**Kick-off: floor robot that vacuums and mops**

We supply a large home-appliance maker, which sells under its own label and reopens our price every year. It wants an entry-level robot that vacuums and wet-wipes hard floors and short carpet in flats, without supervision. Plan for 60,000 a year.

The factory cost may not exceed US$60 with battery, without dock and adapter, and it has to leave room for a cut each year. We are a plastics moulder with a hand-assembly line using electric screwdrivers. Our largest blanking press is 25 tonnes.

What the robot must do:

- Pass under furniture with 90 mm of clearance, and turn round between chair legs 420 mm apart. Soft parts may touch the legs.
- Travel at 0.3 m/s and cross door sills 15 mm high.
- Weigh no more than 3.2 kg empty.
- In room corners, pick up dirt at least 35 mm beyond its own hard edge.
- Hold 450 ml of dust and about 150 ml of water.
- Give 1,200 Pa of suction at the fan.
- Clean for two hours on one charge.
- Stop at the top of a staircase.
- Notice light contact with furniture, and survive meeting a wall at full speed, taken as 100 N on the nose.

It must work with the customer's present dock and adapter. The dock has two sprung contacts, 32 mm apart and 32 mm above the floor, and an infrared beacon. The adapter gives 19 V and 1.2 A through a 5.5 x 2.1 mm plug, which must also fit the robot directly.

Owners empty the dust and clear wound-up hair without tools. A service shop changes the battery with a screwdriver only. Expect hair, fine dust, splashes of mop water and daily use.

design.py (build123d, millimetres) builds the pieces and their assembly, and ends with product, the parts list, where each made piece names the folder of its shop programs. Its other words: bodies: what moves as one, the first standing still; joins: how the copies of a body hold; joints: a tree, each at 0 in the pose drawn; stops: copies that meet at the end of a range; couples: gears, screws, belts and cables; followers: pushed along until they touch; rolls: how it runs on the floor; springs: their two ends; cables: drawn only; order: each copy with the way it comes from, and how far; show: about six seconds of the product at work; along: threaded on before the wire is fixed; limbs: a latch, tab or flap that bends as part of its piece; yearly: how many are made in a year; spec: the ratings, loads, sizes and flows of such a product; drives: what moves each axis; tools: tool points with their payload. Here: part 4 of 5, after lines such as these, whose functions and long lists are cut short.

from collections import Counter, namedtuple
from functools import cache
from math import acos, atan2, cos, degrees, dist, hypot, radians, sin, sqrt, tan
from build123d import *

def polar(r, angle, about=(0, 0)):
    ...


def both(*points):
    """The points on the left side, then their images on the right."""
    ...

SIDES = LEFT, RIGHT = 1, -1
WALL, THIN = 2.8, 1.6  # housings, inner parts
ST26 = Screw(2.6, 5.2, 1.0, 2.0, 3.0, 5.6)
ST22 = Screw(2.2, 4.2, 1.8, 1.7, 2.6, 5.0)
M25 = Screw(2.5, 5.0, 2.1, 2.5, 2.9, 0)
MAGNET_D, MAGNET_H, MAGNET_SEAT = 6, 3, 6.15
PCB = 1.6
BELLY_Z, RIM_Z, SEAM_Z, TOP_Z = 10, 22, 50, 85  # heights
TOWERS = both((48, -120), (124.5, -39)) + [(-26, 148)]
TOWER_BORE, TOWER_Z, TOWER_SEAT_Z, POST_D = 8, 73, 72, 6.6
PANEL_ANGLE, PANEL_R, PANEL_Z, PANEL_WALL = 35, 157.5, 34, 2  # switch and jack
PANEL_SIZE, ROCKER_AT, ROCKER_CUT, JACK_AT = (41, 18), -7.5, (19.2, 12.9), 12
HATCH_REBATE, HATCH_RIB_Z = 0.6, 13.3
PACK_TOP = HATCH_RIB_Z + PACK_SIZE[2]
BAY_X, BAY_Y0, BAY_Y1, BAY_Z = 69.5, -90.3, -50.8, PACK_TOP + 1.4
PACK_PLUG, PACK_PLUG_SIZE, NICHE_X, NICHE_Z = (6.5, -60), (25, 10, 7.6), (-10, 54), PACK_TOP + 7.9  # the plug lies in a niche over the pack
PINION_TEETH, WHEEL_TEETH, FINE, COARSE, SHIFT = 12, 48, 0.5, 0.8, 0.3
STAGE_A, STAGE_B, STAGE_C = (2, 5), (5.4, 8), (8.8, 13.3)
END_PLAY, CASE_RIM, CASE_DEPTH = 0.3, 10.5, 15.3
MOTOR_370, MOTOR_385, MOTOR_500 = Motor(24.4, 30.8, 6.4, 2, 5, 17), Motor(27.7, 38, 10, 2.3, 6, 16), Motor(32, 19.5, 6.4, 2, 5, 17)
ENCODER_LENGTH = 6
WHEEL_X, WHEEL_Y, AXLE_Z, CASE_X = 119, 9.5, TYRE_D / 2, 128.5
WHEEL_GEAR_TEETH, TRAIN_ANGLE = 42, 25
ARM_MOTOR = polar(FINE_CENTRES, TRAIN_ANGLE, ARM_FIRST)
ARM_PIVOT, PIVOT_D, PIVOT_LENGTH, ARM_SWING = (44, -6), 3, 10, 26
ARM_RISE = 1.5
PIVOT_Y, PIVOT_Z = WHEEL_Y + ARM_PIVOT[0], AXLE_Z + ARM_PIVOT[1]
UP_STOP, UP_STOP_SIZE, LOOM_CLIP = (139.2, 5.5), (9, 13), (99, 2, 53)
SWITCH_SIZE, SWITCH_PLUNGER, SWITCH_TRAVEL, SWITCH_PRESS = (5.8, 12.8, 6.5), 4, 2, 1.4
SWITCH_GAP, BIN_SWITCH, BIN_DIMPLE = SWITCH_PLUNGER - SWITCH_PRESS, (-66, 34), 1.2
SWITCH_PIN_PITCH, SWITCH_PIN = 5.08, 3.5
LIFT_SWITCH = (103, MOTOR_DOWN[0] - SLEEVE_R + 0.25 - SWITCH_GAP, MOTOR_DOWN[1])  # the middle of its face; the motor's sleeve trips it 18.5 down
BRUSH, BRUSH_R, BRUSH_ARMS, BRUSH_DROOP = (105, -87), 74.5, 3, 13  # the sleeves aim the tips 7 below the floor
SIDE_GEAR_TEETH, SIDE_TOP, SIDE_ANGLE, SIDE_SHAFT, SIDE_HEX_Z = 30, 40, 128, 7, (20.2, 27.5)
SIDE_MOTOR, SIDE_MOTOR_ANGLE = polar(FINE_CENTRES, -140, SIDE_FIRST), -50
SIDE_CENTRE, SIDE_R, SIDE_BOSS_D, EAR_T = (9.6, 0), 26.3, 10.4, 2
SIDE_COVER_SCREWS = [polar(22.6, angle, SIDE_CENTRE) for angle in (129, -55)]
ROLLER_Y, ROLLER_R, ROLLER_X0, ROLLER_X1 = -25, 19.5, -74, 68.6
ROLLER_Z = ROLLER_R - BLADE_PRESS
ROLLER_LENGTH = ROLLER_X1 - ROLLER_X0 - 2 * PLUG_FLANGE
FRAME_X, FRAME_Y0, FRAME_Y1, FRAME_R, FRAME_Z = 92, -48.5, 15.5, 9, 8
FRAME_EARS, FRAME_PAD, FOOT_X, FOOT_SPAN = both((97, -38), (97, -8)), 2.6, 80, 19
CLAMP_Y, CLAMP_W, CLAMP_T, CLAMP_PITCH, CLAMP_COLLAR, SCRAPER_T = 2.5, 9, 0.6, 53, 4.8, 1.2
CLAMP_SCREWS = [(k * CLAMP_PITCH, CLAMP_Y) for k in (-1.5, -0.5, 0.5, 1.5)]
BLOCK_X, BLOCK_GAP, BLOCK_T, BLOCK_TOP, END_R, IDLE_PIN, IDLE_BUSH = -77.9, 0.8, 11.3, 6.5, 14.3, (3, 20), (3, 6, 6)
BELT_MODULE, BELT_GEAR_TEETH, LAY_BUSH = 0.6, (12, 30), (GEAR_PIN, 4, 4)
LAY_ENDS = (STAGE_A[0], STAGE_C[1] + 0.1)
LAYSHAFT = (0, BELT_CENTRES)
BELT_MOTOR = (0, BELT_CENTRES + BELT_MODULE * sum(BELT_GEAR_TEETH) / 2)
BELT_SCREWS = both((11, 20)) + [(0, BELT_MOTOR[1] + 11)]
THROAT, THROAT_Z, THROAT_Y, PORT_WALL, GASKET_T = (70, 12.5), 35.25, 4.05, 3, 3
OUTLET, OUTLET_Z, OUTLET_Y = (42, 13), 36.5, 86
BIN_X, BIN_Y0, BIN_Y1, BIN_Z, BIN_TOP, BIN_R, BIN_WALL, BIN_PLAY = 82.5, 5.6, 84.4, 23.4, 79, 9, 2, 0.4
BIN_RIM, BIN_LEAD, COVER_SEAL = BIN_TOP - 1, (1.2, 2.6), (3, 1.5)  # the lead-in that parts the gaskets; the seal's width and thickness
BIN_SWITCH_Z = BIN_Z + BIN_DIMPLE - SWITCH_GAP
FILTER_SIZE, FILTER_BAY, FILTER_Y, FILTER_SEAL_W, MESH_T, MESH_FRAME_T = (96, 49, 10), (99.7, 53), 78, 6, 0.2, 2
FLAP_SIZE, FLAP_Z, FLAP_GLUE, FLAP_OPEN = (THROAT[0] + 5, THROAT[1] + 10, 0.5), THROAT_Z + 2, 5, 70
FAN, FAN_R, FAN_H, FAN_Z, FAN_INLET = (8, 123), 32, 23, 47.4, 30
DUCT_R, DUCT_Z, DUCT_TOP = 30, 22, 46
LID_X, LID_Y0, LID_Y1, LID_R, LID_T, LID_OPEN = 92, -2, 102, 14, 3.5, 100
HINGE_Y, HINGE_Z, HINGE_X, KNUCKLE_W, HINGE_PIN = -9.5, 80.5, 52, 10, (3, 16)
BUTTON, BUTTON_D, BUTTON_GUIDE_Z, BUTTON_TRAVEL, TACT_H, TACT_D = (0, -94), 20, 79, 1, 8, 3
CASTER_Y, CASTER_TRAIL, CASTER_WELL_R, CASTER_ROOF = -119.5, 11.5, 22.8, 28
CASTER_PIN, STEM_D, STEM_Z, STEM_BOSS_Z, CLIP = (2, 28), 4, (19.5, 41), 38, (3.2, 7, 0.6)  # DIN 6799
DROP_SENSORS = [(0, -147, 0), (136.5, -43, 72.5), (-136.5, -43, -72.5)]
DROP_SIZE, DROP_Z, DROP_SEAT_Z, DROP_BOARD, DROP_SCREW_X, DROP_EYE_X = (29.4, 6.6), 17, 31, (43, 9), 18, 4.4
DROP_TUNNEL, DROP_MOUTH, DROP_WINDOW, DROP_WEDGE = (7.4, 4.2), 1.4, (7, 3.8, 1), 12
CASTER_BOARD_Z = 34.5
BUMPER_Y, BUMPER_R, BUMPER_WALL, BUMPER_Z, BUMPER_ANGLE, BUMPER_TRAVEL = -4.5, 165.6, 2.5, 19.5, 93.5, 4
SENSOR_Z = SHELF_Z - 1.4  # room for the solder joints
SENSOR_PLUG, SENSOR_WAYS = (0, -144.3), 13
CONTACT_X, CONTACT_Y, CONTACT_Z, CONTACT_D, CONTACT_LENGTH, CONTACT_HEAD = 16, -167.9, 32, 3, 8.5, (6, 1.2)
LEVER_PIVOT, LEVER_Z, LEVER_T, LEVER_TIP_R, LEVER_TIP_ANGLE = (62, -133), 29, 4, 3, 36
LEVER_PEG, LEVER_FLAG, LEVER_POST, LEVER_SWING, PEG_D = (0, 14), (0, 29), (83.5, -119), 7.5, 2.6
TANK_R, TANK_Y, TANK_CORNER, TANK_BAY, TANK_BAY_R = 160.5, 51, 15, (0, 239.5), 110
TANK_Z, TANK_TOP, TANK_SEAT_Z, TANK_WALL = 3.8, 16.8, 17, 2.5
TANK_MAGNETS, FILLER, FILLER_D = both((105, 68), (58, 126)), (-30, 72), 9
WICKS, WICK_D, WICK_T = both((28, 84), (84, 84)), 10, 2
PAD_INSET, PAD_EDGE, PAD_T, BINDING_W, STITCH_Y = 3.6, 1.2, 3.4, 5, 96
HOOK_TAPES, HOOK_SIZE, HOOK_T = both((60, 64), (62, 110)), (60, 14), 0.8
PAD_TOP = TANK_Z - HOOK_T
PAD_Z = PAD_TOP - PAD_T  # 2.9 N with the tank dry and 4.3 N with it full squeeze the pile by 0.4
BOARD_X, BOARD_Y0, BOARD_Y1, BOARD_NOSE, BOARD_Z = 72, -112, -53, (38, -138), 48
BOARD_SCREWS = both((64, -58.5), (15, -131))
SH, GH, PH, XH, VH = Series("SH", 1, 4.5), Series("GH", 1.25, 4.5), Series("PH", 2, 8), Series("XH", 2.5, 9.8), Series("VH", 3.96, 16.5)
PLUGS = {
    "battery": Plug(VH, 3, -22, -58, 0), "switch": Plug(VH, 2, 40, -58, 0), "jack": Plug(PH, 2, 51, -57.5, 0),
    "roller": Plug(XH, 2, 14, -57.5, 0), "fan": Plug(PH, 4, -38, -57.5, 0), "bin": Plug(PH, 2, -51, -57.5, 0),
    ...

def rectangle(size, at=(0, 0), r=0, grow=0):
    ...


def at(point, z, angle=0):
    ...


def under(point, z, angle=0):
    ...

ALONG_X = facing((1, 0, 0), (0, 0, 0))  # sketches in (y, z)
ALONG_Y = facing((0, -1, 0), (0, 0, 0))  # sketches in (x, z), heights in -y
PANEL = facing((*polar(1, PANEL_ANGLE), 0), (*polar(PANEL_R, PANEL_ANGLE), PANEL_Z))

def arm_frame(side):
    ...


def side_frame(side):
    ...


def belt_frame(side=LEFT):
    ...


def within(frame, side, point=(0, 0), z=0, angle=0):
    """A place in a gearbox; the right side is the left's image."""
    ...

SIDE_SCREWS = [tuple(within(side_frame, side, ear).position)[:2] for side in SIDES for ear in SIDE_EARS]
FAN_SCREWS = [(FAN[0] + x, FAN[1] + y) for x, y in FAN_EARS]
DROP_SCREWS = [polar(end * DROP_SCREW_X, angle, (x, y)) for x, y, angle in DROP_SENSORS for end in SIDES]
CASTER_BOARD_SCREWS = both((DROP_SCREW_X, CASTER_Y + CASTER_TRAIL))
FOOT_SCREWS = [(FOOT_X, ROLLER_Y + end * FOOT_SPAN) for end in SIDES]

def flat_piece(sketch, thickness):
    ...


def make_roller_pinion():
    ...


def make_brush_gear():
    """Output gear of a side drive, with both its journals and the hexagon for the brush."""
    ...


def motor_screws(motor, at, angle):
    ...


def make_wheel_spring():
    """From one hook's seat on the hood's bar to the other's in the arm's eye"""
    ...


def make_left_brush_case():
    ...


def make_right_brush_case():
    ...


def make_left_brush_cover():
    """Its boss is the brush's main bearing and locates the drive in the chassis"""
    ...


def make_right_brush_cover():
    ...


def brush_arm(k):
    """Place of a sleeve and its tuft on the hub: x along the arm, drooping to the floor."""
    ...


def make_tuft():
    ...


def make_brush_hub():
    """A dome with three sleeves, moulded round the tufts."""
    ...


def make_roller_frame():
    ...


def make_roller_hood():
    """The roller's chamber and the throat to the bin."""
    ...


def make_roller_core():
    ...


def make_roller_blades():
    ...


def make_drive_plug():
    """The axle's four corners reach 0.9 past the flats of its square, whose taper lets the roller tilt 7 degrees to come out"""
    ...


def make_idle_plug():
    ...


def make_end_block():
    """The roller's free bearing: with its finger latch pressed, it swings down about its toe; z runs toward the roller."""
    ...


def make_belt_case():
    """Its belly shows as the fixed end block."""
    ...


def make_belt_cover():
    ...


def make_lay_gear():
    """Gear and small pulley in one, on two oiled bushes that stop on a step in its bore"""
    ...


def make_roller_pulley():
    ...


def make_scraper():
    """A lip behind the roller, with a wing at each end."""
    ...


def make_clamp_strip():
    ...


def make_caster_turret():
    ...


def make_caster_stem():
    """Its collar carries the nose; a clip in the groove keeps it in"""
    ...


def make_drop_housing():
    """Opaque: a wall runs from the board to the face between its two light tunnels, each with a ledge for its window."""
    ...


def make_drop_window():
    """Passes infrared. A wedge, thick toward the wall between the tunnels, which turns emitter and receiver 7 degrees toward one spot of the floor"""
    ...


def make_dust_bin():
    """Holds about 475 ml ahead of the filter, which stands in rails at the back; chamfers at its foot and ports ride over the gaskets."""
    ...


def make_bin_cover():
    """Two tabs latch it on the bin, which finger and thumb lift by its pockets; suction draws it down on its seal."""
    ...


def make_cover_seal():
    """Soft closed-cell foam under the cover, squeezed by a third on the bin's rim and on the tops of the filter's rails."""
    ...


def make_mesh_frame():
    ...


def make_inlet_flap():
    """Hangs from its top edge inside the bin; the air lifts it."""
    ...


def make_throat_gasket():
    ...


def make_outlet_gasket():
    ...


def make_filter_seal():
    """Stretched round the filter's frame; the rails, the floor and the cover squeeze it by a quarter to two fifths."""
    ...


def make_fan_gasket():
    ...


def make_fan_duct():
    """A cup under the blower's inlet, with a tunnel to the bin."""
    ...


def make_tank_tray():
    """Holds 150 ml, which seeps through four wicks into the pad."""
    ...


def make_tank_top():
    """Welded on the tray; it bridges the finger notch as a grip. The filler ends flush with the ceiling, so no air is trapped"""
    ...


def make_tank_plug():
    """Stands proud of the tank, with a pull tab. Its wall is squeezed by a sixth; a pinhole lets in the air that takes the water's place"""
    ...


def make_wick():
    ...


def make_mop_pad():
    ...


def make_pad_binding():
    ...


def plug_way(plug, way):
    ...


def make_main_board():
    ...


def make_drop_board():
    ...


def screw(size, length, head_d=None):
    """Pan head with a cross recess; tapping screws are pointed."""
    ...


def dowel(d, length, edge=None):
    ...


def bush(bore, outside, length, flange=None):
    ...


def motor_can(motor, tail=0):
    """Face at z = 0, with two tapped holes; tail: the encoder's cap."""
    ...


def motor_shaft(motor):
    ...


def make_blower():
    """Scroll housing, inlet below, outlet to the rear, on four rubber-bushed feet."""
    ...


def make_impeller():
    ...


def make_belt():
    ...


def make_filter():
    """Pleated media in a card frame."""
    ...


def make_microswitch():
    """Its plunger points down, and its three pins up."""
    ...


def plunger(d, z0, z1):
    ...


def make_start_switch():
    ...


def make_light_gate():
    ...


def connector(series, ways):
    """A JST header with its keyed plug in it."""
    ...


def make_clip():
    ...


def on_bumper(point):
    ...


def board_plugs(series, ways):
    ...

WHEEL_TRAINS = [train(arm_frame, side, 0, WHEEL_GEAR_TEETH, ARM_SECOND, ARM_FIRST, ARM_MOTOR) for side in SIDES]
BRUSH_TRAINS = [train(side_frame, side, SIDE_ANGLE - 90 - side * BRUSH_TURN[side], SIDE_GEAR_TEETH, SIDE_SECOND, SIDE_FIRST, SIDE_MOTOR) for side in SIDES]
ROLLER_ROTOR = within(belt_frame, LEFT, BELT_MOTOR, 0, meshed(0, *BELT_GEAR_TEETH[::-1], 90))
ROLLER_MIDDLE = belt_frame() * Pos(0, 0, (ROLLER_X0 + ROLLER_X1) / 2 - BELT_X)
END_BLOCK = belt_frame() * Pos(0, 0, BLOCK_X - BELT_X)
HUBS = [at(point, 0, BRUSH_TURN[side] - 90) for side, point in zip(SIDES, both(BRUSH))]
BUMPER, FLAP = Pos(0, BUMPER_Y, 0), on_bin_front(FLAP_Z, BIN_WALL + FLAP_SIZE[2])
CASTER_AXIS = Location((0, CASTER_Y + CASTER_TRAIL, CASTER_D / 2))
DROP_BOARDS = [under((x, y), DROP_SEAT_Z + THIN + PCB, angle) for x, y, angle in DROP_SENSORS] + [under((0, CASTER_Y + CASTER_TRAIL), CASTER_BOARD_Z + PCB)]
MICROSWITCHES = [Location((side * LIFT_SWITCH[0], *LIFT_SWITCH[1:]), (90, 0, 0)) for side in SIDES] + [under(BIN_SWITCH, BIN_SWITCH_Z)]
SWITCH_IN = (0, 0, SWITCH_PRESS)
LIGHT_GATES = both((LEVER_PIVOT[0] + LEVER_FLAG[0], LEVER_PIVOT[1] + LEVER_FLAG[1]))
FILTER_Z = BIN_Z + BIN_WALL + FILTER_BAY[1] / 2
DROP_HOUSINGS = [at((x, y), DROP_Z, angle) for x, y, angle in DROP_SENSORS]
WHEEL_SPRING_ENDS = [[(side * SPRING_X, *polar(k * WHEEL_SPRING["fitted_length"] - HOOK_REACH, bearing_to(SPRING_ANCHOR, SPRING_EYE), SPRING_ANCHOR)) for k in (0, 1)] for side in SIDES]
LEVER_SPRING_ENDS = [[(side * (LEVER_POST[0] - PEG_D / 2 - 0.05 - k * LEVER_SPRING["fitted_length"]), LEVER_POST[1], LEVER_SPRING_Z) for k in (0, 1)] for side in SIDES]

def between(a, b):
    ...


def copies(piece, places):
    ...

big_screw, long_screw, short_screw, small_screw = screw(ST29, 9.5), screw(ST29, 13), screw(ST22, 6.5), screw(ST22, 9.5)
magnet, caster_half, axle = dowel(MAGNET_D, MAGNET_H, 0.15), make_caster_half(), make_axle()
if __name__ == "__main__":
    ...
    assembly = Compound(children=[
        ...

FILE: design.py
        *copies(make_wheel_spring(), [between(*ends) for ends in WHEEL_SPRING_ENDS]),  # Wheel spring
        *copies(make_microswitch(), MICROSWITCHES),  # Microswitch
        *copies(plunger(2, 3, -SWITCH_PLUNGER), [place * Pos(0, 0, depth) for place, depth in zip(MICROSWITCHES, SWITCH_IN)]),  # Microswitch plunger

        side_frame(LEFT) * make_left_brush_case(),  # Left brush case-1
        side_frame(RIGHT) * make_right_brush_case(),  # Right brush case-1
        side_frame(LEFT) * make_left_brush_cover(),  # Left brush cover-1
        side_frame(RIGHT) * make_right_brush_cover(),  # Right brush cover-1
        *copies(long_screw, [at(p, SIDE_TOP - CASE_RIM + EAR_T) for p in SIDE_SCREWS]),  # Side drive screw
        *copies(small_screw, [within(side_frame, side, p, CASE_DEPTH) for side in SIDES for p in SIDE_COVER_SCREWS]),  # Brush cover screw
        *copies(motor_can(MOTOR_500), [within(side_frame, side, SIDE_MOTOR, 0, SIDE_MOTOR_ANGLE) for side in SIDES]),  # Brush motor
        *copies(motor_shaft(MOTOR_500), [t.rotor for t in BRUSH_TRAINS]),  # Brush motor shaft
        *copies(make_brush_gear(), [t.output for t in BRUSH_TRAINS]),  # Brush gear
        *copies(make_brush_hub(), HUBS),  # Brush hub
        *copies(make_tuft(), [hub * brush_arm(k) for hub in HUBS for k in range(BRUSH_ARMS)]),  # Tuft
        *copies(small_screw, [under(p, SIDE_TOP - SIDE_HEX_Z[1] - 4.5) for p in both(BRUSH)]),  # Brush screw

        Location() * make_roller_frame(),  # Roller frame-1
        Location() * make_roller_hood(),  # Roller hood-1
        *copies(big_screw, [at(p, ROLLER_Z + FRAME_PAD) for p in FRAME_EARS]),  # Frame screw
        ROLLER_MIDDLE * make_roller_core(),  # Roller core-1
        ROLLER_MIDDLE * Rot(0, 0, 58) * make_roller_blades(),  # Roller blades-1
        ROLLER_MIDDLE * Pos(0, 0, ROLLER_LENGTH / 2) * make_drive_plug(),  # Drive plug-1
        ROLLER_MIDDLE * under((0, 0), -ROLLER_LENGTH / 2) * make_idle_plug(),  # Idle plug-1
        END_BLOCK * Pos(0, 0, ROLLER_X0 - BLOCK_X - IDLE_PIN[1] / 2) * dowel(*IDLE_PIN),  # Roller pin-1
        END_BLOCK * make_end_block(),  # End block-1
        END_BLOCK * Pos(0, 0, ROLLER_X0 - BLOCK_X - END_PLAY - IDLE_BUSH[2]) * bush(*IDLE_BUSH),  # Roller bush-1
        belt_frame() * make_belt_case(),  # Belt case-1
        belt_frame() * make_belt_cover(),  # Belt cover-1
        *copies(small_screw, [within(belt_frame, LEFT, p, CASE_DEPTH) for p in BELT_SCREWS]),  # Belt cover screw
        *copies(small_screw, [at(p, ROLLER_Z + 2 * EAR_T) for p in FOOT_SCREWS]),  # Foot screw
        within(belt_frame, LEFT, BELT_MOTOR) * motor_can(MOTOR_385),  # Roller motor-1
        ROLLER_ROTOR * motor_shaft(MOTOR_385),  # Roller motor shaft-1
        ROLLER_ROTOR * make_roller_pinion(),  # Roller pinion-1
        within(belt_frame, LEFT, LAYSHAFT) * make_lay_gear(),  # Lay gear-1
        *copies(bush(*LAY_BUSH), [within(belt_frame, LEFT, LAYSHAFT, z) for z in (LAY_ENDS[0], LAY_ENDS[1] - LAY_BUSH[2])]),  # Lay bush
        belt_frame() * make_roller_pulley(),  # Roller pulley-1
        belt_frame() * Pos(0, 0, STAGE_C[0] + 0.25) * make_belt(),  # Belt-1
        Location() * make_scraper(),  # Scraper-1
        at((0, CLAMP_Y + 0.05), FRAME_Z - CLAMP_T) * make_clamp_strip(),  # Clamp strip-1
        *copies(screw(ST26, 8), [under(p, FRAME_Z - CLAMP_T) for p in CLAMP_SCREWS]),  # Clamp screw

        at((0, CASTER_Y), 0) * make_caster_turret(),  # Caster turret-1
        at((0, CASTER_Y), 0) * make_caster_stem(),  # Caster stem-1
        at((0, CASTER_Y), STEM_BOSS_Z + 0.17) * make_clip(),  # Caster clip-1
        CASTER_AXIS * ALONG_X.location * Pos(0, 0, -CASTER_PIN[1] / 2) * dowel(*CASTER_PIN),  # Caster pin-1
        CASTER_AXIS * Rot(90, 0, 0) * caster_half,  # Caster black half-1
        CASTER_AXIS * Rot(-90, 0, 0) * caster_half,  # Caster white half-1
        *copies(make_drop_housing(), DROP_HOUSINGS),  # Drop housing
        *copies(make_drop_window(), [place * at((side * DROP_EYE_X, 0), DROP_MOUTH, 90 - 90 * side) for place in DROP_HOUSINGS for side in SIDES]),  # Drop window
        *copies(make_drop_board(), DROP_BOARDS),  # Drop board
        *copies(connector(SH, 4), [place * Rot(180, 0, 0) for place in DROP_BOARDS]),  # Sensor plug
        *copies(small_screw, [at(p, DROP_SEAT_Z + THIN + PCB) for p in DROP_SCREWS]),  # Sensor screw
        *copies(short_screw, [at(p, CASTER_BOARD_Z + PCB) for p in CASTER_BOARD_SCREWS]),  # Caster board screw

        Location() * make_dust_bin(),  # Dust bin-1
        Location() * make_bin_cover(),  # Bin cover-1
        Pos(0, 0, BIN_TOP - COVER_SEAL[1]) * make_cover_seal(),  # Cover seal-1
        FLAP * make_inlet_flap(),  # Inlet flap-1
        ALONG_Y.location * Pos(0, FILTER_Z, -FILTER_Y) * make_filter(),  # Filter-1
        ALONG_Y.location * Pos(0, FILTER_Z, (FILTER_SIZE[2] - FILTER_SEAL_W) / 2 - FILTER_Y) * make_filter_seal(),  # Filter seal-1
        ALONG_Y.location * Pos(0, FILTER_Z, FILTER_SIZE[2] - FILTER_Y) * make_mesh_frame(),  # Mesh frame-1
        ALONG_Y.location * Pos(0, FILTER_Z, FILTER_SIZE[2] - FILTER_Y + MESH_FRAME_T) * flat_piece(rectangle(FILTER_BAY, grow=-1), MESH_T),  # Mesh-1
        ALONG_Y.location * Pos(0, THROAT_Z, -THROAT_Y - GASKET_T) * make_throat_gasket(),  # Throat gasket-1
        ALONG_Y.location * Pos(FAN[0], OUTLET_Z, -OUTLET_Y) * make_outlet_gasket(),  # Outlet gasket-1
        Location() * make_fan_duct(),  # Fan duct-1
        at(FAN, DUCT_TOP) * make_fan_gasket(),  # Fan gasket-1
        at(FAN, FAN_Z) * make_blower(),  # Blower-1
        at(FAN, FAN_Z) * make_impeller(),  # Impeller-1
        *copies(long_screw, [at(p, FAN_Z + 1.5) for p in FAN_SCREWS]),  # Fan screw

        Location() * make_tank_tray(),  # Tank tray-1
        Location() * make_tank_top(),  # Tank top-1
        at(FILLER, TANK_TOP) * make_tank_plug(),  # Tank plug-1
        *copies(magnet, [at(p, z) for z in (TANK_TOP - MAGNET_H, TANK_SEAT_Z) for p in TANK_MAGNETS]),  # Tank magnet
        *copies(make_wick(), [at(p, PAD_TOP) for p in WICKS]),  # Wick
        *copies(flat_piece(rectangle(HOOK_SIZE, r=2), HOOK_T), [at(p, PAD_TOP) for p in HOOK_TAPES]),  # Hook tape
        Pos(0, 0, PAD_Z) * make_mop_pad(),  # Mop pad-1
        Pos(0, 0, PAD_Z) * make_pad_binding(),  # Pad binding-1

        Pos(0, 0, BOARD_Z) * make_main_board(),  # Main board-1
        *copies(big_screw, [at(p, BOARD_Z + PCB) for p in BOARD_SCREWS]),  # Board screw
        at(BUTTON, BOARD_Z + PCB) * make_start_switch(),  # Start switch-1
        at(BUTTON, BOARD_Z + PCB) * plunger(TACT_D, 1.8, TACT_H),  # Start switch plunger-1
        *copies(make_light_gate(), [under(p, BOARD_Z) for p in LIGHT_GATES]),  # Light gate
        *board_plugs(VH, 3),  # Plug VH3
        *board_plugs(VH, 2),  # Plug VH2
        *board_plugs(XH, 2),  # Plug XH2
        *board_plugs(PH, 2),  # Plug PH2
        *board_plugs(PH, 4),  # Plug PH4
        *board_plugs(PH, 6),  # Plug PH6
        *board_plugs(GH, SENSOR_WAYS),  # Plug GH13
    ])


# ---------------------------------------------------------------- product

SLATE, PALE, BLACK, IVORY = "#4e5967 plastic", "#c6cbcf plastic", "#17181a plastic", "#ece8dc plastic"
ACETAL = "acetal (POM)"
UP, DOWN, AHEAD, BEHIND = [0, 0, 1], [0, 0, -1], [0, -1, 0], [0, 1, 0]
NAMES = {LEFT: "left", RIGHT: "right"}


def made(material, finish, *names, **more):
    return {name: {"folder": name.lower().replace(" ", "_"), "material": material, "finish": finish, **more} for name in names}


def bought(what, *names, **more):
    return {name: {"bought": what, **more} for name in names}


def some(name, first, last=None):
    return [f"{name}-{k}" for k in range(first, (last or first) + 1)]


def share(name, each, k):
    """The copies that belong to the k-th of several like units."""
    return some(name, each * (k - 1) + 1, each * k)


def motor_pieces(what, name, motor, grams):
    taps = [{"male": False, "d": M25.d, "pitch": 0.45, "from": [x, y, 0], "to": [x, y, -3.5]} for x, y in motor_screws(motor, (0, 0), 0)]
    return {**bought(what, name, material="steel", finish="zinc steel", grams=grams, threads=taps), **bought(what, name + " shaft", material="steel", finish="steel")}


def tapping(size, length):
    return [{"male": True, "d": size.d, "pitch": -round(0.45 * size.d, 2), "from": [0, 0, 0], "to": [0, 0, -length]}]


def put(names, way, travel, **more):
    return {"put": [names] if isinstance(names, str) else names, "from": way, "travel": travel, **more}


def first(*names):
    return {"put": list(names)}


def moulded_on(name):
    return {"put": [name], "in_place": "poured"}  # injected round what is there


def hinge(name, on, place, axis, **more):
    return {"name": name, "type": "hinge", "on": on, "moves": name, "at": list(place.position if isinstance(place, Location) else place), "axis": axis, **more}


def slide(name, place, axis, travel, drawn_at=0, **more):
    return {"name": name, "type": "slide", "on": "frame", "moves": name, "at": list(place), "axis": axis, "range": [-drawn_at, travel - drawn_at], **more}


def geared(name, on, gears, k, axis, output, teeth):
    """Bodies, joints and couples of the k-th three-stage gearbox."""
    second, first_, rotor = name + " second gear", name + " first gear", name + " rotor"
    shaft = f"Wheel motor shaft-{k}" if k <= 2 else f"Brush motor shaft-{k - 2}"
    step = -WHEEL_TEETH / PINION_TEETH
    bodies.update({second: [f"Second gear-{k}"], first_: [f"First gear-{k}"], rotor: [shaft, f"Motor pinion-{k}"]})
    joints.extend(hinge(body, on, place, axis) for body, place in zip((name, second, first_, rotor), gears))
    couples.extend([{"follows": second, "drive": name, "ratio": -teeth / PINION_TEETH, "between": [f"Second gear-{k}", output]},
                    {"follows": first_, "drive": second, "ratio": step, "between": [f"First gear-{k}", f"Second gear-{k}"]},
                    {"follows": rotor, "drive": first_, "ratio": step, "between": [f"Motor pinion-{k}", f"First gear-{k}"]}])
    joins.append([f"Motor pinion-{k}", shaft, "press"])


PLUG_COUNTS = Counter(f"Plug {p.series.name}{p.ways}" for p in PLUGS.values())
BOARD_PLUGS = [copy for name, count in PLUG_COUNTS.items() for copy in some(name, 1, count)]

pieces = {
    **made("ABS", SLATE, "Chassis", "Battery hatch", "Bumper strip"),
    **made("ABS", "#b9babb plastic", "Top cover", "Bumper shell", "Bumper band"),
    **made("ABS", PALE, "Lid", "Roller frame", "Belt case", "Belt cover"),
    **made("ABS", BLACK, "Hinge keeper", "Roller hood", "Wheel", "Fan duct", "Roller core", "Idle plug", "Mesh frame", "Drop housing", "Receiver hood",
           *[f"{side} {name}" for side in ("Left", "Right") for name in ("wheel carrier", "gear case", "gear cover")]),
    **made(ACETAL, BLACK, "Left brush case", "Right brush case", "Left brush cover", "Right brush cover"),
    **made("ABS", "clear", "Dust bin", "Bin cover", "Button"),
    **made("ABS", "#12232d plastic", "Tank tray", "Tank top"),
    **made("ABS", BLACK, "Caster black half", folder="caster_half"),
    **made("ABS", "white plastic", "Caster white half", folder="caster_half"),
    **made("PC", "#15121a plastic", "Bumper window", "Drop window"),
    **made(ACETAL, PALE, "Caster turret", "End block"),
    **made(ACETAL, IVORY, "Motor pinion", "Second gear", "Roller pinion", "Roller pulley"),
    **made(ACETAL, BLACK, "Left bumper arm", "Right bumper arm"),  # coloured with carbon black, so that their flags stop infrared
    **made("PA6", IVORY, "First gear", "Wheel gear", "Brush gear", "Lay gear"),
    **made("PA6", BLACK, "Drive plug"),
    **made("PP", "#d9dcde plastic", "Brush hub"),
    **made("TPE", "black rubber", "Tyre"),
    **made("TPU", "black rubber", "Roller blades"),
    **made("silicone", "#b4b8bd rubber", "Scraper", "Tank plug"),
    **made("rubber EPDM", "black rubber", "Inlet flap"),
    **made("foam", "dark grey foam", "Throat gasket", "Outlet gasket", "Fan gasket", "Filter seal", "Cover seal", "Pack pad"),
    **made("felt", "white felt", "Wick"),
    **made("fabric", "#b2cde4 fabric", "Mop pad"),
    **made("fabric", "#8fc1e8 fabric", "Pad binding"),
    **made("PET", "white plastic", "Rating label", "Warranty seal"),
    **made("stainless steel 304", "polished stainless steel", "Clamp strip"),
    **made("cold-heading steel C10C", "nickel", "Axle", "Caster stem"),
    **made("brass C260", "nickel", "Charging contact"),
    **made("spring steel", "steel", "Wheel spring", "Bumper spring"),
    **made("FR4", "green", "Main board"),
    **made("FR4", "black", "Bumper board", "Drop board"),
    **bought("TAPPING 2.9x9.5", "Case screw", finish="blackened steel"),
    **bought("TAPPING 2.9x13", "Nose screw", finish="blackened steel"),
    **bought("TAPPING 2.9x9.5", "Hatch screw", "Carrier screw", "Frame screw", "Board screw"),
    **bought("TAPPING 2.9x13", "Side drive screw", "Fan screw"),
    **bought("TAPPING 2.2x6.5", "Strip screw", finish="blackened steel"),
    **bought("TAPPING 2.2x6.5", "Caster board screw"),
    **bought("TAPPING 2.2x13", "Window screw"),
    **bought("TAPPING 2.2x9.5", "Keeper screw", "Gear cover screw", "Brush cover screw", "Brush screw", "Belt cover screw", "Foot screw", "Sensor screw"),
    **bought("washer-head tapping screw 2.2 x 9.5", "Pivot screw", material="steel", finish="zinc steel", threads=tapping(ST22, 9.5)),
    **bought("wafer-head tapping screw 2.6 x 8", "Clamp screw", material="stainless steel 304", finish="stainless steel", threads=tapping(ST26, 8)),
    **bought("ISO7045 M2.5x4", "Motor screw"),  # with a locking patch
    **bought("ISO2338 2x16", "Gear pin"), **bought("ISO2338 2x28", "Caster pin"), **bought("ISO2338 3x16", "Hinge pin"),
    **bought("half-length grooved pin ISO 8745, 3 x 20", "Roller pin", material="steel", finish="steel"),
    **bought("half-length grooved pin ISO 8745, 3 x 10", "Pivot pin", material="steel", finish="steel"),
    **bought("DIN6799 3.2", "Caster clip", "Axle clip"), **bought("MAGNET 6x3", "Lid magnet", "Tank magnet"),
    **bought("SWITCH rocker", "Power switch"), **bought("JACK 5.5x2.1", "Jack"), **bought("ISO4035 M8x1", "Jack nut"),
    **bought("flanged sintered bronze bush 6 x 9 x 10", "Axle bush", material="sintered bronze", finish="bronze"),
    **bought("flanged sintered bronze bush 4 x 7 x 3", "Tip bush", material="sintered bronze", finish="bronze"),
    **bought("sintered bronze bush 2 x 4 x 4", "Lay bush", material="sintered bronze", finish="bronze"),
    **bought("sintered bronze bush 3 x 6 x 6", "Roller bush", material="sintered bronze", finish="bronze"),

    **bought("toothed belt 2GT, 108 x 4", "Belt", material="rubber", finish="black rubber"),
    **motor_pieces("DC motor RK-370, 12 V 1.3 W 4840 rpm, with knurled shaft and Hall encoder", "Wheel motor", MOTOR_370, 58),
    **motor_pieces("DC motor RF-500, 12 V 1 W 5600 rpm, with knurled shaft", "Brush motor", MOTOR_500, 45),
    **motor_pieces("DC motor RS-385, 14.4 V 7 W 7500 rpm, with knurled shaft", "Roller motor", MOTOR_385, 72),
    **bought("brushless blower motor 14.4 V 12 W 1200 Pa, with driver", "Blower", material="PBT-GF30", finish=BLACK, grams=115),
    **bought("brushless blower motor 14.4 V 12 W 1200 Pa, with driver", "Impeller", material="PBT-GF30", finish=IVORY, grams=20),
    **bought("lithium-ion battery pack 14.8 V 3500 mAh, four 18650 cells, with protection and thermistor", "Battery", finish="blue plastic", grams=210),
    **bought("wire-to-wire connector, 3 ways at 3 mm, 8 A", "Pack plug", finish=BLACK, grams=2),
    **bought("pleated HEPA filter 96 x 49 x 10", "Filter", material="paper", finish="white", grams=13),
    **bought("nylon mesh, 100 micron", "Mesh", material="fabric", finish="light grey fabric", grams=0.5),
    **bought("nylon bristle tuft, 0.2 mm filaments", "Tuft", material="PA6", finish="#d8d4d2 plastic", flexible=True, grams=0.4),
    **bought("hook-and-loop tape, hook side self-adhesive", "Hook tape", material="fabric", finish="black fabric", grams=0.4),
    **bought("microswitch 30 V 1 A", "Microswitch", finish=BLACK, grams=0.6),
    **bought("microswitch 30 V 1 A", "Microswitch plunger", finish="red plastic", grams=0.05),
    **bought("long-travel tactile switch 6 x 6 x 8", "Start switch", finish=BLACK, grams=0.3),
    **bought("long-travel tactile switch 6 x 6 x 8", "Start switch plunger", finish=BLACK, grams=0.05),
    **bought("slotted light gate ITR9608", "Light gate", finish=BLACK, grams=0.6),
    **bought("JST SH connector, 4 ways", "Sensor plug", finish=IVORY, grams=0.2),
    **bought("JST GH connector, 13 ways", "Bumper plug", finish=IVORY, grams=0.5),
    **{name: {"bought": f"JST {name[5:7]} connector, {name[7:]} ways", "finish": IVORY, "grams": (0.04 if "GH" in name else 0.25) * int(name[7:])} for name in PLUG_COUNTS},
}

bodies = {
    "frame": ["Chassis-1"],
    "bumper": ["Bumper shell-1", "Bumper band-1", "Bumper window-1", "Bumper strip-1", "Bumper board-1", "Bumper plug-1", *some("Receiver hood", 1, 2), *some("Strip screw", 1, 6), *some("Window screw", 1, 4), *some("Charging contact", 1, 2)],
    "lid": ["Lid-1", *some("Hinge pin", 1, 2), *some("Lid magnet", 1, 2)],
    "bin": ["Dust bin-1", "Bin cover-1", "Cover seal-1", "Inlet flap-1", "Filter-1", "Filter seal-1", "Mesh frame-1", "Mesh-1"],
    "caster": ["Caster turret-1", "Caster stem-1", "Caster clip-1", "Caster pin-1"],
    "caster roller": ["Caster black half-1", "Caster white half-1"],
    "roller": ["Roller core-1", "Roller blades-1", "Drive plug-1", "Idle plug-1", "Roller pin-1", "Axle-3", "Axle clip-3", "Roller pulley-1"],
    "lay gear": ["Lay gear-1", *some("Lay bush", 1, 2)],
    "roller rotor": ["Roller motor shaft-1", "Roller pinion-1"],
    "fan": ["Impeller-1"],
    "button": ["Button-1", "Start switch plunger-1"],
}
joints = [
    slide("bumper", (0, TOWERS[0][1], TOWER_Z), BEHIND, BUMPER_TRAVEL, holds_by="load"),  # a touch at a flank skews it up to 1 degree on its posts, and half of that opens a light gate
    hinge("lid", "frame", (0, HINGE_Y, HINGE_Z), [1, 0, 0], range=[0, LID_OPEN], holds_by="hand"),  # two pairs of magnets keep it shut
    slide("bin", (0, (BIN_Y0 + BIN_Y1) / 2, BIN_Z), UP, 65, comes_out=True, after={"lid": LID_OPEN}, holds_by="hand"),
    hinge("caster", "frame", (0, CASTER_Y, CASTER_ROOF), UP),
    hinge("caster roller", "caster", CASTER_AXIS, [1, 0, 0]),
    hinge("roller", "frame", belt_frame(), [1, 0, 0]),
    hinge("lay gear", "frame", within(belt_frame, LEFT, LAYSHAFT), [1, 0, 0]),
    hinge("roller rotor", "frame", ROLLER_ROTOR, [1, 0, 0]),
    hinge("fan", "frame", (*FAN, FAN_Z), UP),
    slide("button", (*BUTTON, BUTTON_GUIDE_Z), DOWN, BUTTON_TRAVEL, holds_by=["Start switch plunger-1", "Start switch-1"]),
]
couples = [
    {"follows": "lay gear", "drive": "roller", "between": ["Lay gear-1", "Roller pulley-1"], "belt": "Belt-1"},
    {"follows": "roller rotor", "drive": "lay gear", "ratio": -BELT_GEAR_TEETH[1] / BELT_GEAR_TEETH[0], "between": ["Roller pinion-1", "Lay gear-1"]},
]
stops = [
    *[{"joint": "bumper", "at": end, "between": ["Bumper shell-1", "Chassis-1"]} for end in (0, BUMPER_TRAVEL)],
    *[{"joint": "lid", "at": end, "between": ["Lid-1", "Top cover-1"]} for end in (0, LID_OPEN)],
    {"joint": "bin", "at": 0, "between": ["Dust bin-1", "Top cover-1"]},
    {"joint": "button", "at": 0, "between": ["Button-1", "Top cover-1"]},
    {"joint": "button", "at": BUTTON_TRAVEL, "between": ["Start switch plunger-1", "Start switch-1"]},
]
drives = [
    {"joint": "roller", "by": ["Roller motor-1", "Roller motor shaft-1"], "rated": 0.045, "peak": 0.25, "speed": 7000},
    {"joint": "fan", "by": ["Blower-1", "Impeller-1"], "rated": 0.006, "peak": 0.012, "speed": 90000},
]
joins = [
    *[[f"Lid magnet-{k}", "Lid-1" if k <= 2 else "Top cover-1", "glue"] for k in range(1, 5)],
    ["Button-1", "Start switch plunger-1", "press"], ["Rating label-1", "Chassis-1", "glue"], ["Warranty seal-1", "Chassis-1", "glue"], ["Power switch-1", "Chassis-1", "snap"],
    ["Bumper band-1", "Bumper shell-1", "glue"], ["Bumper plug-1", "Bumper board-1", "solder"], *[[copy, "Bumper shell-1", "press"] for copy in some("Charging contact", 1, 2)],
    ["Roller blades-1", "Roller core-1", "overmould"], ["Drive plug-1", "Roller core-1", "glue"], ["Idle plug-1", "Roller core-1", "glue"], ["Roller pin-1", "Idle plug-1", "press"],
    ["Roller bush-1", "End block-1", "press"], ["Axle bush-3", "Belt case-1", "press"], ["Tip bush-3", "Belt cover-1", "press"],
    *[join for k in (1, 2) for join in ([f"Lay bush-{k}", "Lay gear-1", "press"], [f"Pack pad-{k}", "Chassis-1", "glue"], [f"Receiver hood-{k}", "Bumper board-1", "glue"])],
    *[[window, f"Drop housing-{k}", "glue"] for k in range(1, 4) for window in share("Drop window", 2, k)],
    ["Roller pulley-1", "Axle-3", "press"], ["Roller pinion-1", "Roller motor shaft-1", "press"],
    ["Caster stem-1", "Caster turret-1", "press"], ["Caster pin-1", "Caster turret-1", "snap"], ["Caster black half-1", "Caster white half-1", "weld"],
    *[[f"Sensor plug-{k}", f"Drop board-{k}", "solder"] for k in range(1, 5)],
    ["Bin cover-1", "Dust bin-1", "snap"], ["Cover seal-1", "Bin cover-1", "glue"], ["Filter seal-1", "Filter-1", "glue"], ["Inlet flap-1", "Dust bin-1", "glue"], ["Mesh-1", "Mesh frame-1", "glue"],
    ["Throat gasket-1", "Roller hood-1", "glue"], ["Outlet gasket-1", "Fan duct-1", "glue"], ["Fan gasket-1", "Fan duct-1", "glue"],
    ["Tank top-1", "Tank tray-1", "weld"], ["Tank plug-1", "Tank top-1", "press"], ["Pad binding-1", "Mop pad-1", "sew"],
    *[join for k in range(1, 5) for join in ([f"Tank magnet-{k}", "Tank top-1", "glue"], [f"Tank magnet-{k + 4}", "Chassis-1", "glue"], [f"Tank magnet-{k}", f"Tank magnet-{k + 4}", "magnet"],
                                             [f"Wick-{k}", "Tank tray-1", "press"], [f"Hook tape-{k}", "Tank tray-1", "glue"], [f"Hook tape-{k}", "Mop pad-1", "sew"])],  # the pad clings to the hooks and peels off
    *[[copy, "Main board-1", "solder"] for copy in [*BOARD_PLUGS, "Start switch-1", *some("Light gate", 1, 2)]],
]
springs, followers, modules = [], [], []

for k, side in enumerate(SIDES, 1):
    name, Name = NAMES[side], NAMES[side].title()
    arm, wheel, brush, lever = f"{name} arm", f"{name} wheel", f"{name} brush", f"{name} bumper arm"
    case, cover, carrier = f"{Name} gear case-1", f"{Name} gear cover-1", f"{Name} wheel carrier-1"
    outboard, inboard = [side, 0, 0], [-side, 0, 0]

    # Wheel module: 56 to 1 at 75%, from the motor's 2.5 mN m rated and 11.5 at the bridge's limit of 0.7 A
    bodies[arm] = [case, cover, f"Wheel motor-{k}", *share("Pivot pin", 2, k), f"Axle bush-{k}", f"Tip bush-{k}", *share("Gear pin", 2, k), *share("Motor screw", 2, k), *share("Gear cover screw", 3, k)]
    bodies[wheel] = [f"Wheel-{k}", f"Tyre-{k}", f"Axle-{k}", f"Axle clip-{k}", f"Wheel gear-{k}"]
    joints.append(hinge(arm, "frame", (side * CASE_X, PIVOT_Y, PIVOT_Z), [1, 0, 0], range=[-ARM_RISE, ARM_SWING], holds_by="load", lifted=True))
    geared(wheel, arm, WHEEL_TRAINS[k - 1], k, [1, 0, 0], f"Wheel gear-{k}", WHEEL_GEAR_TEETH)
    stops += [{"joint": arm, "at": end, "between": [case, carrier]} for end in (-ARM_RISE, ARM_SWING)]
    springs.append({"copy": f"Wheel spring-{k}", "from": ["frame", WHEEL_SPRING_ENDS[k - 1][0]], "to": [arm, WHEEL_SPRING_ENDS[k - 1][1]]})
    drives.append({"joint": wheel, "by": [f"Wheel motor-{k}", f"Wheel motor shaft-{k}"], "rated": 0.1, "peak": 0.48, "speed": 518})
    joins += [[copy, case, "press"] for copy in (*share("Pivot pin", 2, k), f"Axle bush-{k}")]
    joins += [[f"Wheel-{k}", f"Axle-{k}", "overmould"], [f"Wheel gear-{k}", f"Axle-{k}", "press"], [f"Tyre-{k}", f"Wheel-{k}", "overmould"], [f"Tip bush-{k}", cover, "press"]]
    modules += [
        {"group": wheel, "steps": [first(f"Wheel-{k}"), put(f"Axle-{k}", outboard, 20), moulded_on(f"Tyre-{k}")]},  # the wheel is moulded round its axle
        {"group": f"{name} gear cover", "steps": [first(cover), put(f"Tip bush-{k}", outboard, 10)]},
        {"group": arm, "steps": [
            first(case), put([f"Axle bush-{k}", *share("Gear pin", 2, k)], outboard, 25), put([f"Wheel motor-{k}", f"Wheel motor shaft-{k}"], inboard, 35),
            put([f"Motor pinion-{k}", *share("Motor screw", 2, k)], outboard, 20),
            put(f"@{wheel}", inboard, 45), put(f"First gear-{k}", outboard, 20), put(f"Second gear-{k}", outboard, 20), put(f"Wheel gear-{k}", outboard, 20),
            put(f"@{name} gear cover", outboard, 15), put(share("Gear cover screw", 3, k), outboard, 20), put(f"Axle clip-{k}", AHEAD, 30)]},
        {"group": f"{name} module", "steps": [
            first(carrier), put(f"@{arm}", BEHIND, 90), *[put(pin, way, 15) for pin, way in zip(share("Pivot pin", 2, k), (inboard, outboard))],
            put([f"Microswitch-{k}", f"Microswitch plunger-{k}"], inboard, 15), put(f"Wheel spring-{k}", BEHIND, 60, path=[[0, 1, 0], [0, 0, 0.5], [0, 90, 17]])]},
    ]

    # Side drive: 40 to 1 from 1.7 mN m rated and 11 stalled, at 75%
    case, cover = f"{Name} brush case-1", f"{Name} brush cover-1"
    bodies[brush] = [f"Brush gear-{k}", f"Brush hub-{k}", f"Brush screw-{k}", *share("Tuft", BRUSH_ARMS, k)]
    geared(brush, "frame", BRUSH_TRAINS[k - 1], k + 2, UP, f"Brush gear-{k}", SIDE_GEAR_TEETH)
    drives.append({"joint": brush, "by": [f"Brush motor-{k}", f"Brush motor shaft-{k}"], "rated": 0.04, "peak": 0.3, "speed": 840})
    joins += [[f"Brush hub-{k}", tuft, "overmould"] for tuft in share("Tuft", BRUSH_ARMS, k)]
    modules += [
        {"group": f"{name} side drive", "steps": [
            first(case), put([f"Brush motor-{k}", f"Brush motor shaft-{k}"], UP, 12),
            put([f"Motor pinion-{k + 2}", *share("Motor screw", 2, k + 2)], DOWN, 20), put(share("Gear pin", 2, k + 2), DOWN, 20),
            put(f"First gear-{k + 2}", DOWN, 20), put(f"Second gear-{k + 2}", DOWN, 20), put(f"Brush gear-{k}", DOWN, 20), put(cover, DOWN, 25),
            put(share("Brush cover screw", 2, k), DOWN, 20)]},
        {"group": brush, "steps": [  # the hub is moulded round its tufts
            first(f"Brush hub-{k}"), *[put(tuft, list(Plane(HUBS[k - 1] * brush_arm(n)).x_dir), 12) for n, tuft in enumerate(share("Tuft", BRUSH_ARMS, k))]]},
    ]

    # Bumper arm
    bodies[lever] = [f"{Name} bumper arm-1"]
    joints.append(hinge(lever, "frame", (*both(LEVER_PIVOT)[k - 1], LEVER_Z), [0, 0, side], range=[0, LEVER_SWING]))
    followers.append({"joint": lever, "between": [f"{Name} bumper arm-1", "Bumper shell-1"], "toward": -1})
    springs.append({"copy": f"Bumper spring-{k}", "from": ["frame", LEVER_SPRING_ENDS[k - 1][0]], "to": [lever, LEVER_SPRING_ENDS[k - 1][1]]})

# A wheel that hangs right down presses its switch, and so does the bin in its well
for k, (name, presser) in enumerate((("left lift switch", "Left gear case-1"), ("right lift switch", "Right gear case-1"), ("bin switch", "Dust bin-1")), 1):
    bodies[name] = [f"Microswitch plunger-{k}"]
    joints.append(slide(name, MICROSWITCHES[k - 1].position, AHEAD if k < 3 else DOWN, SWITCH_TRAVEL, SWITCH_IN[k - 1]))
    followers.append({"joint": name, "between": [f"Microswitch plunger-{k}", presser], "toward": -1})

PANEL_OUT, PANEL_IN = list(PANEL.z_dir), list(-PANEL.z_dir)
TO_LEFT, TO_RIGHT = [1, 0, 0], [-1, 0, 0]
HATCH_WAY = {"turn": {"at": [0, FRAME_Y0, BELLY_Z + HATCH_REBATE], "axis": TO_LEFT, "angle": 12}, "path": [[0, *polar(2.5, 192)], [0, 0, -20]]}  # tongues first, then swung up
order = [
    *modules,
    {"group": "roller motor", "steps": [first("Roller motor-1", "Roller motor shaft-1"), put("Roller pinion-1", TO_LEFT, 10)]},
    {"group": "lay gear", "steps": [first("Lay gear-1"), put("Lay bush-1", TO_RIGHT, 10), put("Lay bush-2", TO_LEFT, 10)]},
    {"group": "belt cover", "steps": [first("Belt cover-1"), put("Tip bush-3", TO_LEFT, 10)]},
    {"group": "belt drive", "steps": [
        first("Belt case-1"), put("Axle bush-3", TO_LEFT, 25), put("@roller motor", TO_RIGHT, 12), put([*some("Motor screw", 9, 10), "Gear pin-9"], TO_LEFT, 20), put("Axle-3", TO_RIGHT, 30),
        put("@lay gear", TO_LEFT, 20), put("Roller pulley-1", TO_LEFT, 20), put("Belt-1", TO_LEFT, 15), put("@belt cover", TO_LEFT, 15), put(some("Belt cover screw", 1, 3), TO_LEFT, 20),
        put("Axle clip-3", AHEAD, 25)]},
    {"group": "end block", "steps": [first("End block-1"), put("Roller bush-1", TO_LEFT, 12)]},
    {"group": "roller", "steps": [
        first("Roller core-1"), moulded_on("Roller blades-1"), put("Drive plug-1", TO_LEFT, 20), put("Idle plug-1", TO_RIGHT, 20), put("Roller pin-1", TO_RIGHT, 20), put("@end block", TO_RIGHT, 20)]},
    {"group": "roller module", "steps": [
        first("Roller hood-1"), put("Throat gasket-1", BEHIND, 10), put("@roller", DOWN, 30), put("@belt drive", TO_LEFT, 50), put("Roller frame-1", DOWN, 25), put(some("Foot screw", 1, 2), UP, 60)]},
    {"group": "caster roller", "steps": [first("Caster black half-1"), put("Caster white half-1", BEHIND, 10), put("Caster pin-1", TO_LEFT, 35)]},
    {"group": "caster", "steps": [first("Caster turret-1"), put("Caster stem-1", UP, 15), put("@caster roller", DOWN, 20)]},
    *[{"group": f"sensor {k}", "steps": [first(f"Drop board-{k}"), put(f"Sensor plug-{k}", UP, 10)]} for k in range(1, 5)],
    *[{"group": f"drop housing {k}", "steps": [first(f"Drop housing-{k}"), put(share("Drop window", 2, k), UP, 20)]} for k in range(1, 4)],
    {"group": "main board", "steps": [first("Main board-1"), put([*BOARD_PLUGS, "Start switch-1", "Start switch plunger-1"], UP, 10), put(some("Light gate", 1, 2), DOWN, 10), put("Button-1", UP, 10)]},
    {"group": "bumper board", "steps": [first("Bumper board-1"), put(["Bumper plug-1", *some("Receiver hood", 1, 2)], DOWN, 10)]},
    {"group": "bumper", "steps": [
        first("Bumper shell-1"), put("Bumper band-1", AHEAD, 140), put(some("Charging contact", 1, 2), AHEAD, 15), put("Bumper window-1", AHEAD, 130),
        put("@bumper board", BEHIND, 130), put(some("Window screw", 1, 4), DOWN, 50)]},
    {"group": "mesh", "steps": [first("Mesh frame-1"), put("Mesh-1", AHEAD, 10)]},
    {"group": "filter", "steps": [first("Filter-1"), put("Filter seal-1", BEHIND, 12)]},
    {"group": "bin cover", "steps": [first("Bin cover-1"), put("Cover seal-1", DOWN, 20)]},
    {"group": "bin", "steps": [first("Dust bin-1"), put("Inlet flap-1", UP, 55, path=[[0, 5, 0], [0, 0, 55]]), put("@filter", UP, 55), put("@mesh", UP, 55), put("@bin cover", UP, 22)]},
    {"group": "lid", "steps": [first("Lid-1"), put(some("Lid magnet", 1, 2), DOWN, 10)]},
    {"group": "top cover", "steps": [
        first("Top cover-1"), put(some("Lid magnet", 3, 4), UP, 15), put("@bin", UP, 65), put("@lid", UP, 15),
        *[put(f"Hinge pin-{k}", [side, 0, 0], 8.2, path=[[side * 8.2, 0, 0], [0, 0, -70]]) for k, side in enumerate(SIDES, 1)],
        put("Hinge keeper-1", DOWN, 65), put(some("Keeper screw", 1, 2), DOWN, 65)]},
    {"group": "fan", "steps": [first("Fan duct-1"), put("Outlet gasket-1", AHEAD, 10), put("Fan gasket-1", UP, 10), put(["Blower-1", "Impeller-1"], UP, 10)]},
    {"group": "pad", "steps": [first("Mop pad-1"), put("Pad binding-1", DOWN, 10)]},
    {"group": "tank", "steps": [
        first("Tank tray-1"), put("Tank top-1", UP, 10), put([*some("Tank magnet", 1, 4), "Tank plug-1"], UP, 10), put([*some("Wick", 1, 4), *some("Hook tape", 1, 4)], DOWN, 10), put("@pad", DOWN, 10)]},

    first("Chassis-1"), put([*some("Tank magnet", 5, 8), *some("Pack pad", 1, 2)], DOWN, 30), put("@caster", DOWN, 40), put("Caster clip-1", TO_RIGHT, 8, path=[[-8, 0, 0], [0, 0, 40]]),
    put(["Power switch-1", "Jack-1"], PANEL_OUT, 25), put("Jack nut-1", PANEL_IN, 10, path=[[12 * v for v in PANEL_IN], [0, 0, 50]]),
    *[put(f"@drop housing {k}", UP, 60) for k in range(1, 4)], put(["Microswitch-3", "Microswitch plunger-3"], UP, 60),
    *[put(f"@sensor {k}", UP, 45) for k in range(1, 5)], put([*some("Sensor screw", 1, 6), *some("Caster board screw", 1, 2)], UP, 45),
    put("@roller module", UP, 70), put(some("Frame screw", 1, 4), UP, 65),
    put("@left module", UP, 80), put("@right module", UP, 80), put(some("Carrier screw", 1, 8), UP, 60),
    put("@left side drive", UP, 70), put("@right side drive", UP, 70), put(some("Side drive screw", 1, 6), UP, 60),
    put("@fan", UP, 60), put(some("Fan screw", 1, 4), UP, 45),
    put(["Left bumper arm-1", "Right bumper arm-1"], UP, 50), put(some("Pivot screw", 1, 2), UP, 50), put(some("Bumper spring", 1, 2), UP, 45),
    put("@main board", UP, 45), put(some("Board screw", 1, 4), UP, 40),
    put("@bumper", UP, 70), put("@top cover", UP, 65), put([*some("Case screw", 1, 3), *some("Nose screw", 1, 2)], DOWN, 75),
    put("Bumper strip-1", DOWN, 20), put(some("Strip screw", 1, 6), DOWN, 25),
    put("Scraper-1", DOWN, 15), put("Clamp strip-1", DOWN, 15), put(some("Clamp screw", 1, 4), DOWN, 20),
    put("Pack plug-1", DOWN, 40), put("Battery-1", DOWN, 35), put("Battery hatch-1", DOWN, 20, **HATCH_WAY), put(some("Hatch screw", 1, 2), DOWN, 25), put(["Rating label-1", "Warranty seal-1"], DOWN, 20),
    put("@left brush", DOWN, 25), put("@right brush", DOWN, 25), put(some("Brush screw", 1, 2), DOWN, 20),
    put("@tank", DOWN, 25),
]

# ---------------------------------------------------------------- wiring

CORES = [f"{colour} rubber" for colour in ("red", "black", "yellow", "blue", "white", "green", "orange", "brown", "grey", "purple")]
POWER_WIRE, MOTOR_WIRE, SIGNAL_WIRE, SENSOR_WIRE = 1.6, 1.2, 0.9, 0.6
BEND = 3.4  # diameters


def lead(d, finish, *corners, aside=(0, 0), moving=None, last=1):
    """Straight runs between round bends; aside: its place in a loom; its last points may ride on a moving body."""
    points, offset = [Vector(corner) for corner in corners], Vector(*aside)
    ways = [(b - a).normalized() for a, b in zip(points, points[1:])]
    through = [(points[0] + offset, ways[0])]
    for corner, before, after in zip(points[1:], ways, ways[1:]):
        turn = before.get_angle(after)
        setback = (BEND * d + offset.length) * tan(radians(turn / 2))
        through.append((corner - before * setback + offset, before))
        offset = offset.rotate(Axis((0, 0, 0), before.cross(after)), turn)
        through.append((corner + after * setback + offset, after))
    through.append((points[-1] + offset, ways[-1]))
    body = lambda k: moving if moving and k >= len(through) - last else "frame"
    return {"d": d, "finish": finish, "through": [[body(k), list(point), list(way)] for k, (point, way) in enumerate(through)]}


def loom(cores, d, *corners, **more):
    """Wires bundled round one way."""
    ring = d / 2 / sin(radians(180 / cores))
    return [lead(d, CORES[k % len(CORES)], *corners, aside=polar(ring, 45 + 360 * k / cores), **more) for k in range(cores)]


def rise(plug, z, way=None):
    """Up from a plug on the main board: from one of its ways, or from its middle."""
    p = PLUGS[plug]
    place = (p.x, p.y) if way is None else plug_way(p, way)
    return (*place, BOARD_Z + PCB + p.series.height), (*place, z)


def twin(d, route, **more):
    """A red and a black wire; route(k) gives the corners of each."""
    return [lead(d, finish, *route(k), **more) for k, finish in enumerate(CORES[:2])]


def to_panel(plug, d, lane_x, lane_y, high, low, terminals, depth):
    def route(k):
        tip, behind = (PANEL.from_local_coords((terminals[k], 0, -depth - run)) for run in (0, 5))
        x, y = lane_x + k * d, lane_y + k * d
        up = rise(plug, high + k * d, k)
        return *up, (up[1][0] + 10, y, high + k * d), (x, y, high + k * d), (x, y, low), (x, behind.Y, low), behind, tip
    return twin(d, route)


def motor_tab(frame, side, motor, place, angle, k):
    return within(frame, side, polar((2 * k - 1) * (motor.d / 2 - 3.5), angle, place), -motor.length - 3.4).position


def pack_lead(k):
    """From the board over the bay's roof and down to the plug in the bay, and on to the pack."""
    up, y, z = rise("battery", 72, k), PACK_PLUG[1] + 3 * (k - 1), PACK_TOP + PACK_PLUG_SIZE[2] / 2
    x, (near, far) = up[0][0], (PACK_PLUG[0] - side * PACK_PLUG_SIZE[0] / 2 for side in SIDES)
    over = BAY_Z + WALL + POWER_WIRE
    return (*up, (x, -46, 72), (x, -46, over), (x, y, over), (near, y, z)), ((far, y, z), (NICHE_X[1] - 9, y, z), (NICHE_X[1] - 3, y, PACK_TOP))


def roller_lead(k):
    up, tab = rise("roller", 64, 1 - k), motor_tab(belt_frame, LEFT, MOTOR_385, BELT_MOTOR, 0, k)
    return *up, (up[0][0], tab.Y, tab.Z), tab


def bin_lead(k):
    """Over the floor's ribs and down into the trench, to the first and the middle pin."""
    up, d, x = rise("bin", 62.5 + k, k), SIGNAL_WIRE, BIN_SWITCH[0] + (2 * k - 1) * SIGNAL_WIRE
    lane, y, z, low = -102 - k * d, 22 - k * d, BIN_Z - WALL - 1.4, BIN_SWITCH_Z - SWITCH_SIZE[2] - SWITCH_PIN / 2
    return *up, (lane, -46, 62.5 + k), (lane, 0, 44), (lane, y, 44), (lane, y, z), (x - 7, y, z), (x, y, low), (x, BIN_SWITCH[1] + (k - 1) * SWITCH_PIN_PITCH, low)


def contact_lead(k):
    up, x, z = rise("contacts", 62.5, 1 - k), SIDES[k] * CONTACT_X, 41 + k * 1.2
    return *up, (up[0][0], -141.5, 62.5), (up[0][0], -141.5, z), (x, -158, z), (x, -158, CONTACT_Z), (x, BUMPER_Y + CONTACT_Y + CONTACT_LENGTH, CONTACT_Z)


def side_wiring(side):
    name, (clip_x, clip_y, clip_z) = NAMES[side], LOOM_CLIP
    encoder = within(arm_frame, side, (ARM_MOTOR[0] - (MOTOR_370.d - 1) / 2, ARM_MOTOR[1]), -MOTOR_370.length - ENCODER_LENGTH / 2).position
    drop = DROP_SENSORS[1 if side == LEFT else 2][:2]

    def brush_lead(k):
        tab, z = motor_tab(side_frame, side, MOTOR_500, SIDE_MOTOR, SIDE_MOTOR_ANGLE, k), 68 + k * MOTOR_WIRE
        return *rise(f"{name} brush", z, k), (tab.X, tab.Y, z), tab

    def lift_lead(k):
        x, z = side * LIFT_SWITCH[0], LIFT_SWITCH[2] + k * SWITCH_PIN_PITCH
        return *rise(f"{name} lift", 62 + k, k), (x, -50, 62 + k), (x, clip_y + 3, 60 + 2 * k), (x, clip_y + 12, z), (x, LIFT_SWITCH[1] - SWITCH_SIZE[2] - SWITCH_PIN, z)

    return [
        *loom(6, SIGNAL_WIRE, *rise(f"{name} wheel", 68.5), (side * clip_x, -55, 68.5), (side * clip_x, -14, clip_z), (side * clip_x, clip_y + 4, clip_z),
              (encoder.X, 15, clip_z + 1), (encoder.X, 32, encoder.Z), encoder, moving=f"{name} arm", last=3),
        *twin(MOTOR_WIRE, brush_lead), *twin(SIGNAL_WIRE, lift_lead),
        *loom(4, SENSOR_WIRE, *rise(f"{name} drop", 72.5), (*drop, 72.5), (*drop, DROP_PLUG_TOP)),
    ]


DROP_PLUG_TOP, NOSE_DROP, CASTER_EYE = DROP_SEAT_Z + THIN + PCB + SH.height, DROP_SENSORS[0][:2], (0, CASTER_Y + CASTER_TRAIL)
BUMPER_PLUG, STITCH_X = on_bumper(SENSOR_PLUG), sqrt((TANK_R - PAD_INSET - BINDING_W) ** 2 - STITCH_Y ** 2) - 1

# Rails:  adapter, 19 V 1.2 A, from the jack or the nose contacts to a CN3704 charger that needs neither controller nor switch:
#         it wakes a flat pack with 0.11 A, gives 0.74 A from 11.2 V up to 16.8 V, ends the charge, and watches the pack's thermistor
#         pack, 14.8 V, 1.4 A running and 4 A at most, through a 5 A fuse and the power switch, which cuts every drive
#         5 V 0.5 A from a step-down converter that lets go of the pack at 11.6 V, for the drop and caster sensors' emitters; 3.3 V 0.3 A from that, for controller, gyro, radio and encoders
# Loads:  wheel motors, pulsed down to 12 V: a 3.6 A H-bridge each, limited to 0.7 A; six-core loom with the encoder's supply and its two Hall lines
#         roller motor, 3 A stalled, and side motors, 0.6 A: a low-side MOSFET, a flywheel diode and a shunt that tells of a jam each; twin leads;
#         the right brush's header has its poles the other way round, so the two brushes turn against each other
#         blower, 0.85 A: pack rail, with a speed and a tacho line to its own driver; four-core loom
#         bumper's emitters: three strings on the pack rail, with a low-side MOSFET of their own
# Inputs: three drop sensors and the caster sensor, four-core looms; bumper board with its four receivers, thirteen-core loom; lift and bin switches, twin leads;
#         the start switch and the bumper's two light gates stand on the main board
cables = [
    *[lead(POWER_WIRE, finish, *run) for k, finish in enumerate((CORES[0], CORES[2], CORES[1])) for run in pack_lead(k)],
    *to_panel("switch", POWER_WIRE, 93, -45, 71.7, PANEL_Z, (ROCKER_AT - 3.5, ROCKER_AT + 3.5), 17.1),
    *to_panel("jack", MOTOR_WIRE, 97.5, -49, 62.2, PANEL_Z + 3, (JACK_AT - 1.5, JACK_AT + 1.5), 13),
    *twin(MOTOR_WIRE, roller_lead), *twin(SIGNAL_WIRE, bin_lead), *twin(SIGNAL_WIRE, contact_lead, moving="bumper", last=5),
    *side_wiring(LEFT), *side_wiring(RIGHT),
    *loom(4, MOTOR_WIRE, *rise("fan", 67.4), (-88.5, -30, 67.4), (-88.5, 96, 67.4), (-60, FAN[1], 67.4), (FAN[0] - 20, FAN[1], 67.4)),
    *loom(4, SENSOR_WIRE, *rise("front drop", 62), (-29, -141.5, 62), (-29, -141.5, 44), (*NOSE_DROP, 44), (*NOSE_DROP, DROP_PLUG_TOP)),
    *loom(4, SENSOR_WIRE, *rise("caster", 62), (-42, -131, 62), (-42, -131, 44.5), (*CASTER_EYE, 44.5), (*CASTER_EYE, CASTER_BOARD_Z + PCB + SH.height)),
    *loom(SENSOR_WAYS, SENSOR_WIRE, *rise("bumper", 62), (-19, -140, 62), (-19, -140, 45.5), (*BUMPER_PLUG, 45.5), (*BUMPER_PLUG, SENSOR_Z - PCB - GH.height), moving="bumper", last=3),
    lead(0.8, "#8fc1e8 fabric", (-STITCH_X, STITCH_Y, PAD_Z + 0.2), (STITCH_X, STITCH_Y, PAD_Z + 0.2)),  # the seam across the pad
]

FLAP_ROOT = FLAP_SIZE[1] / 2 - FLAP_GLUE
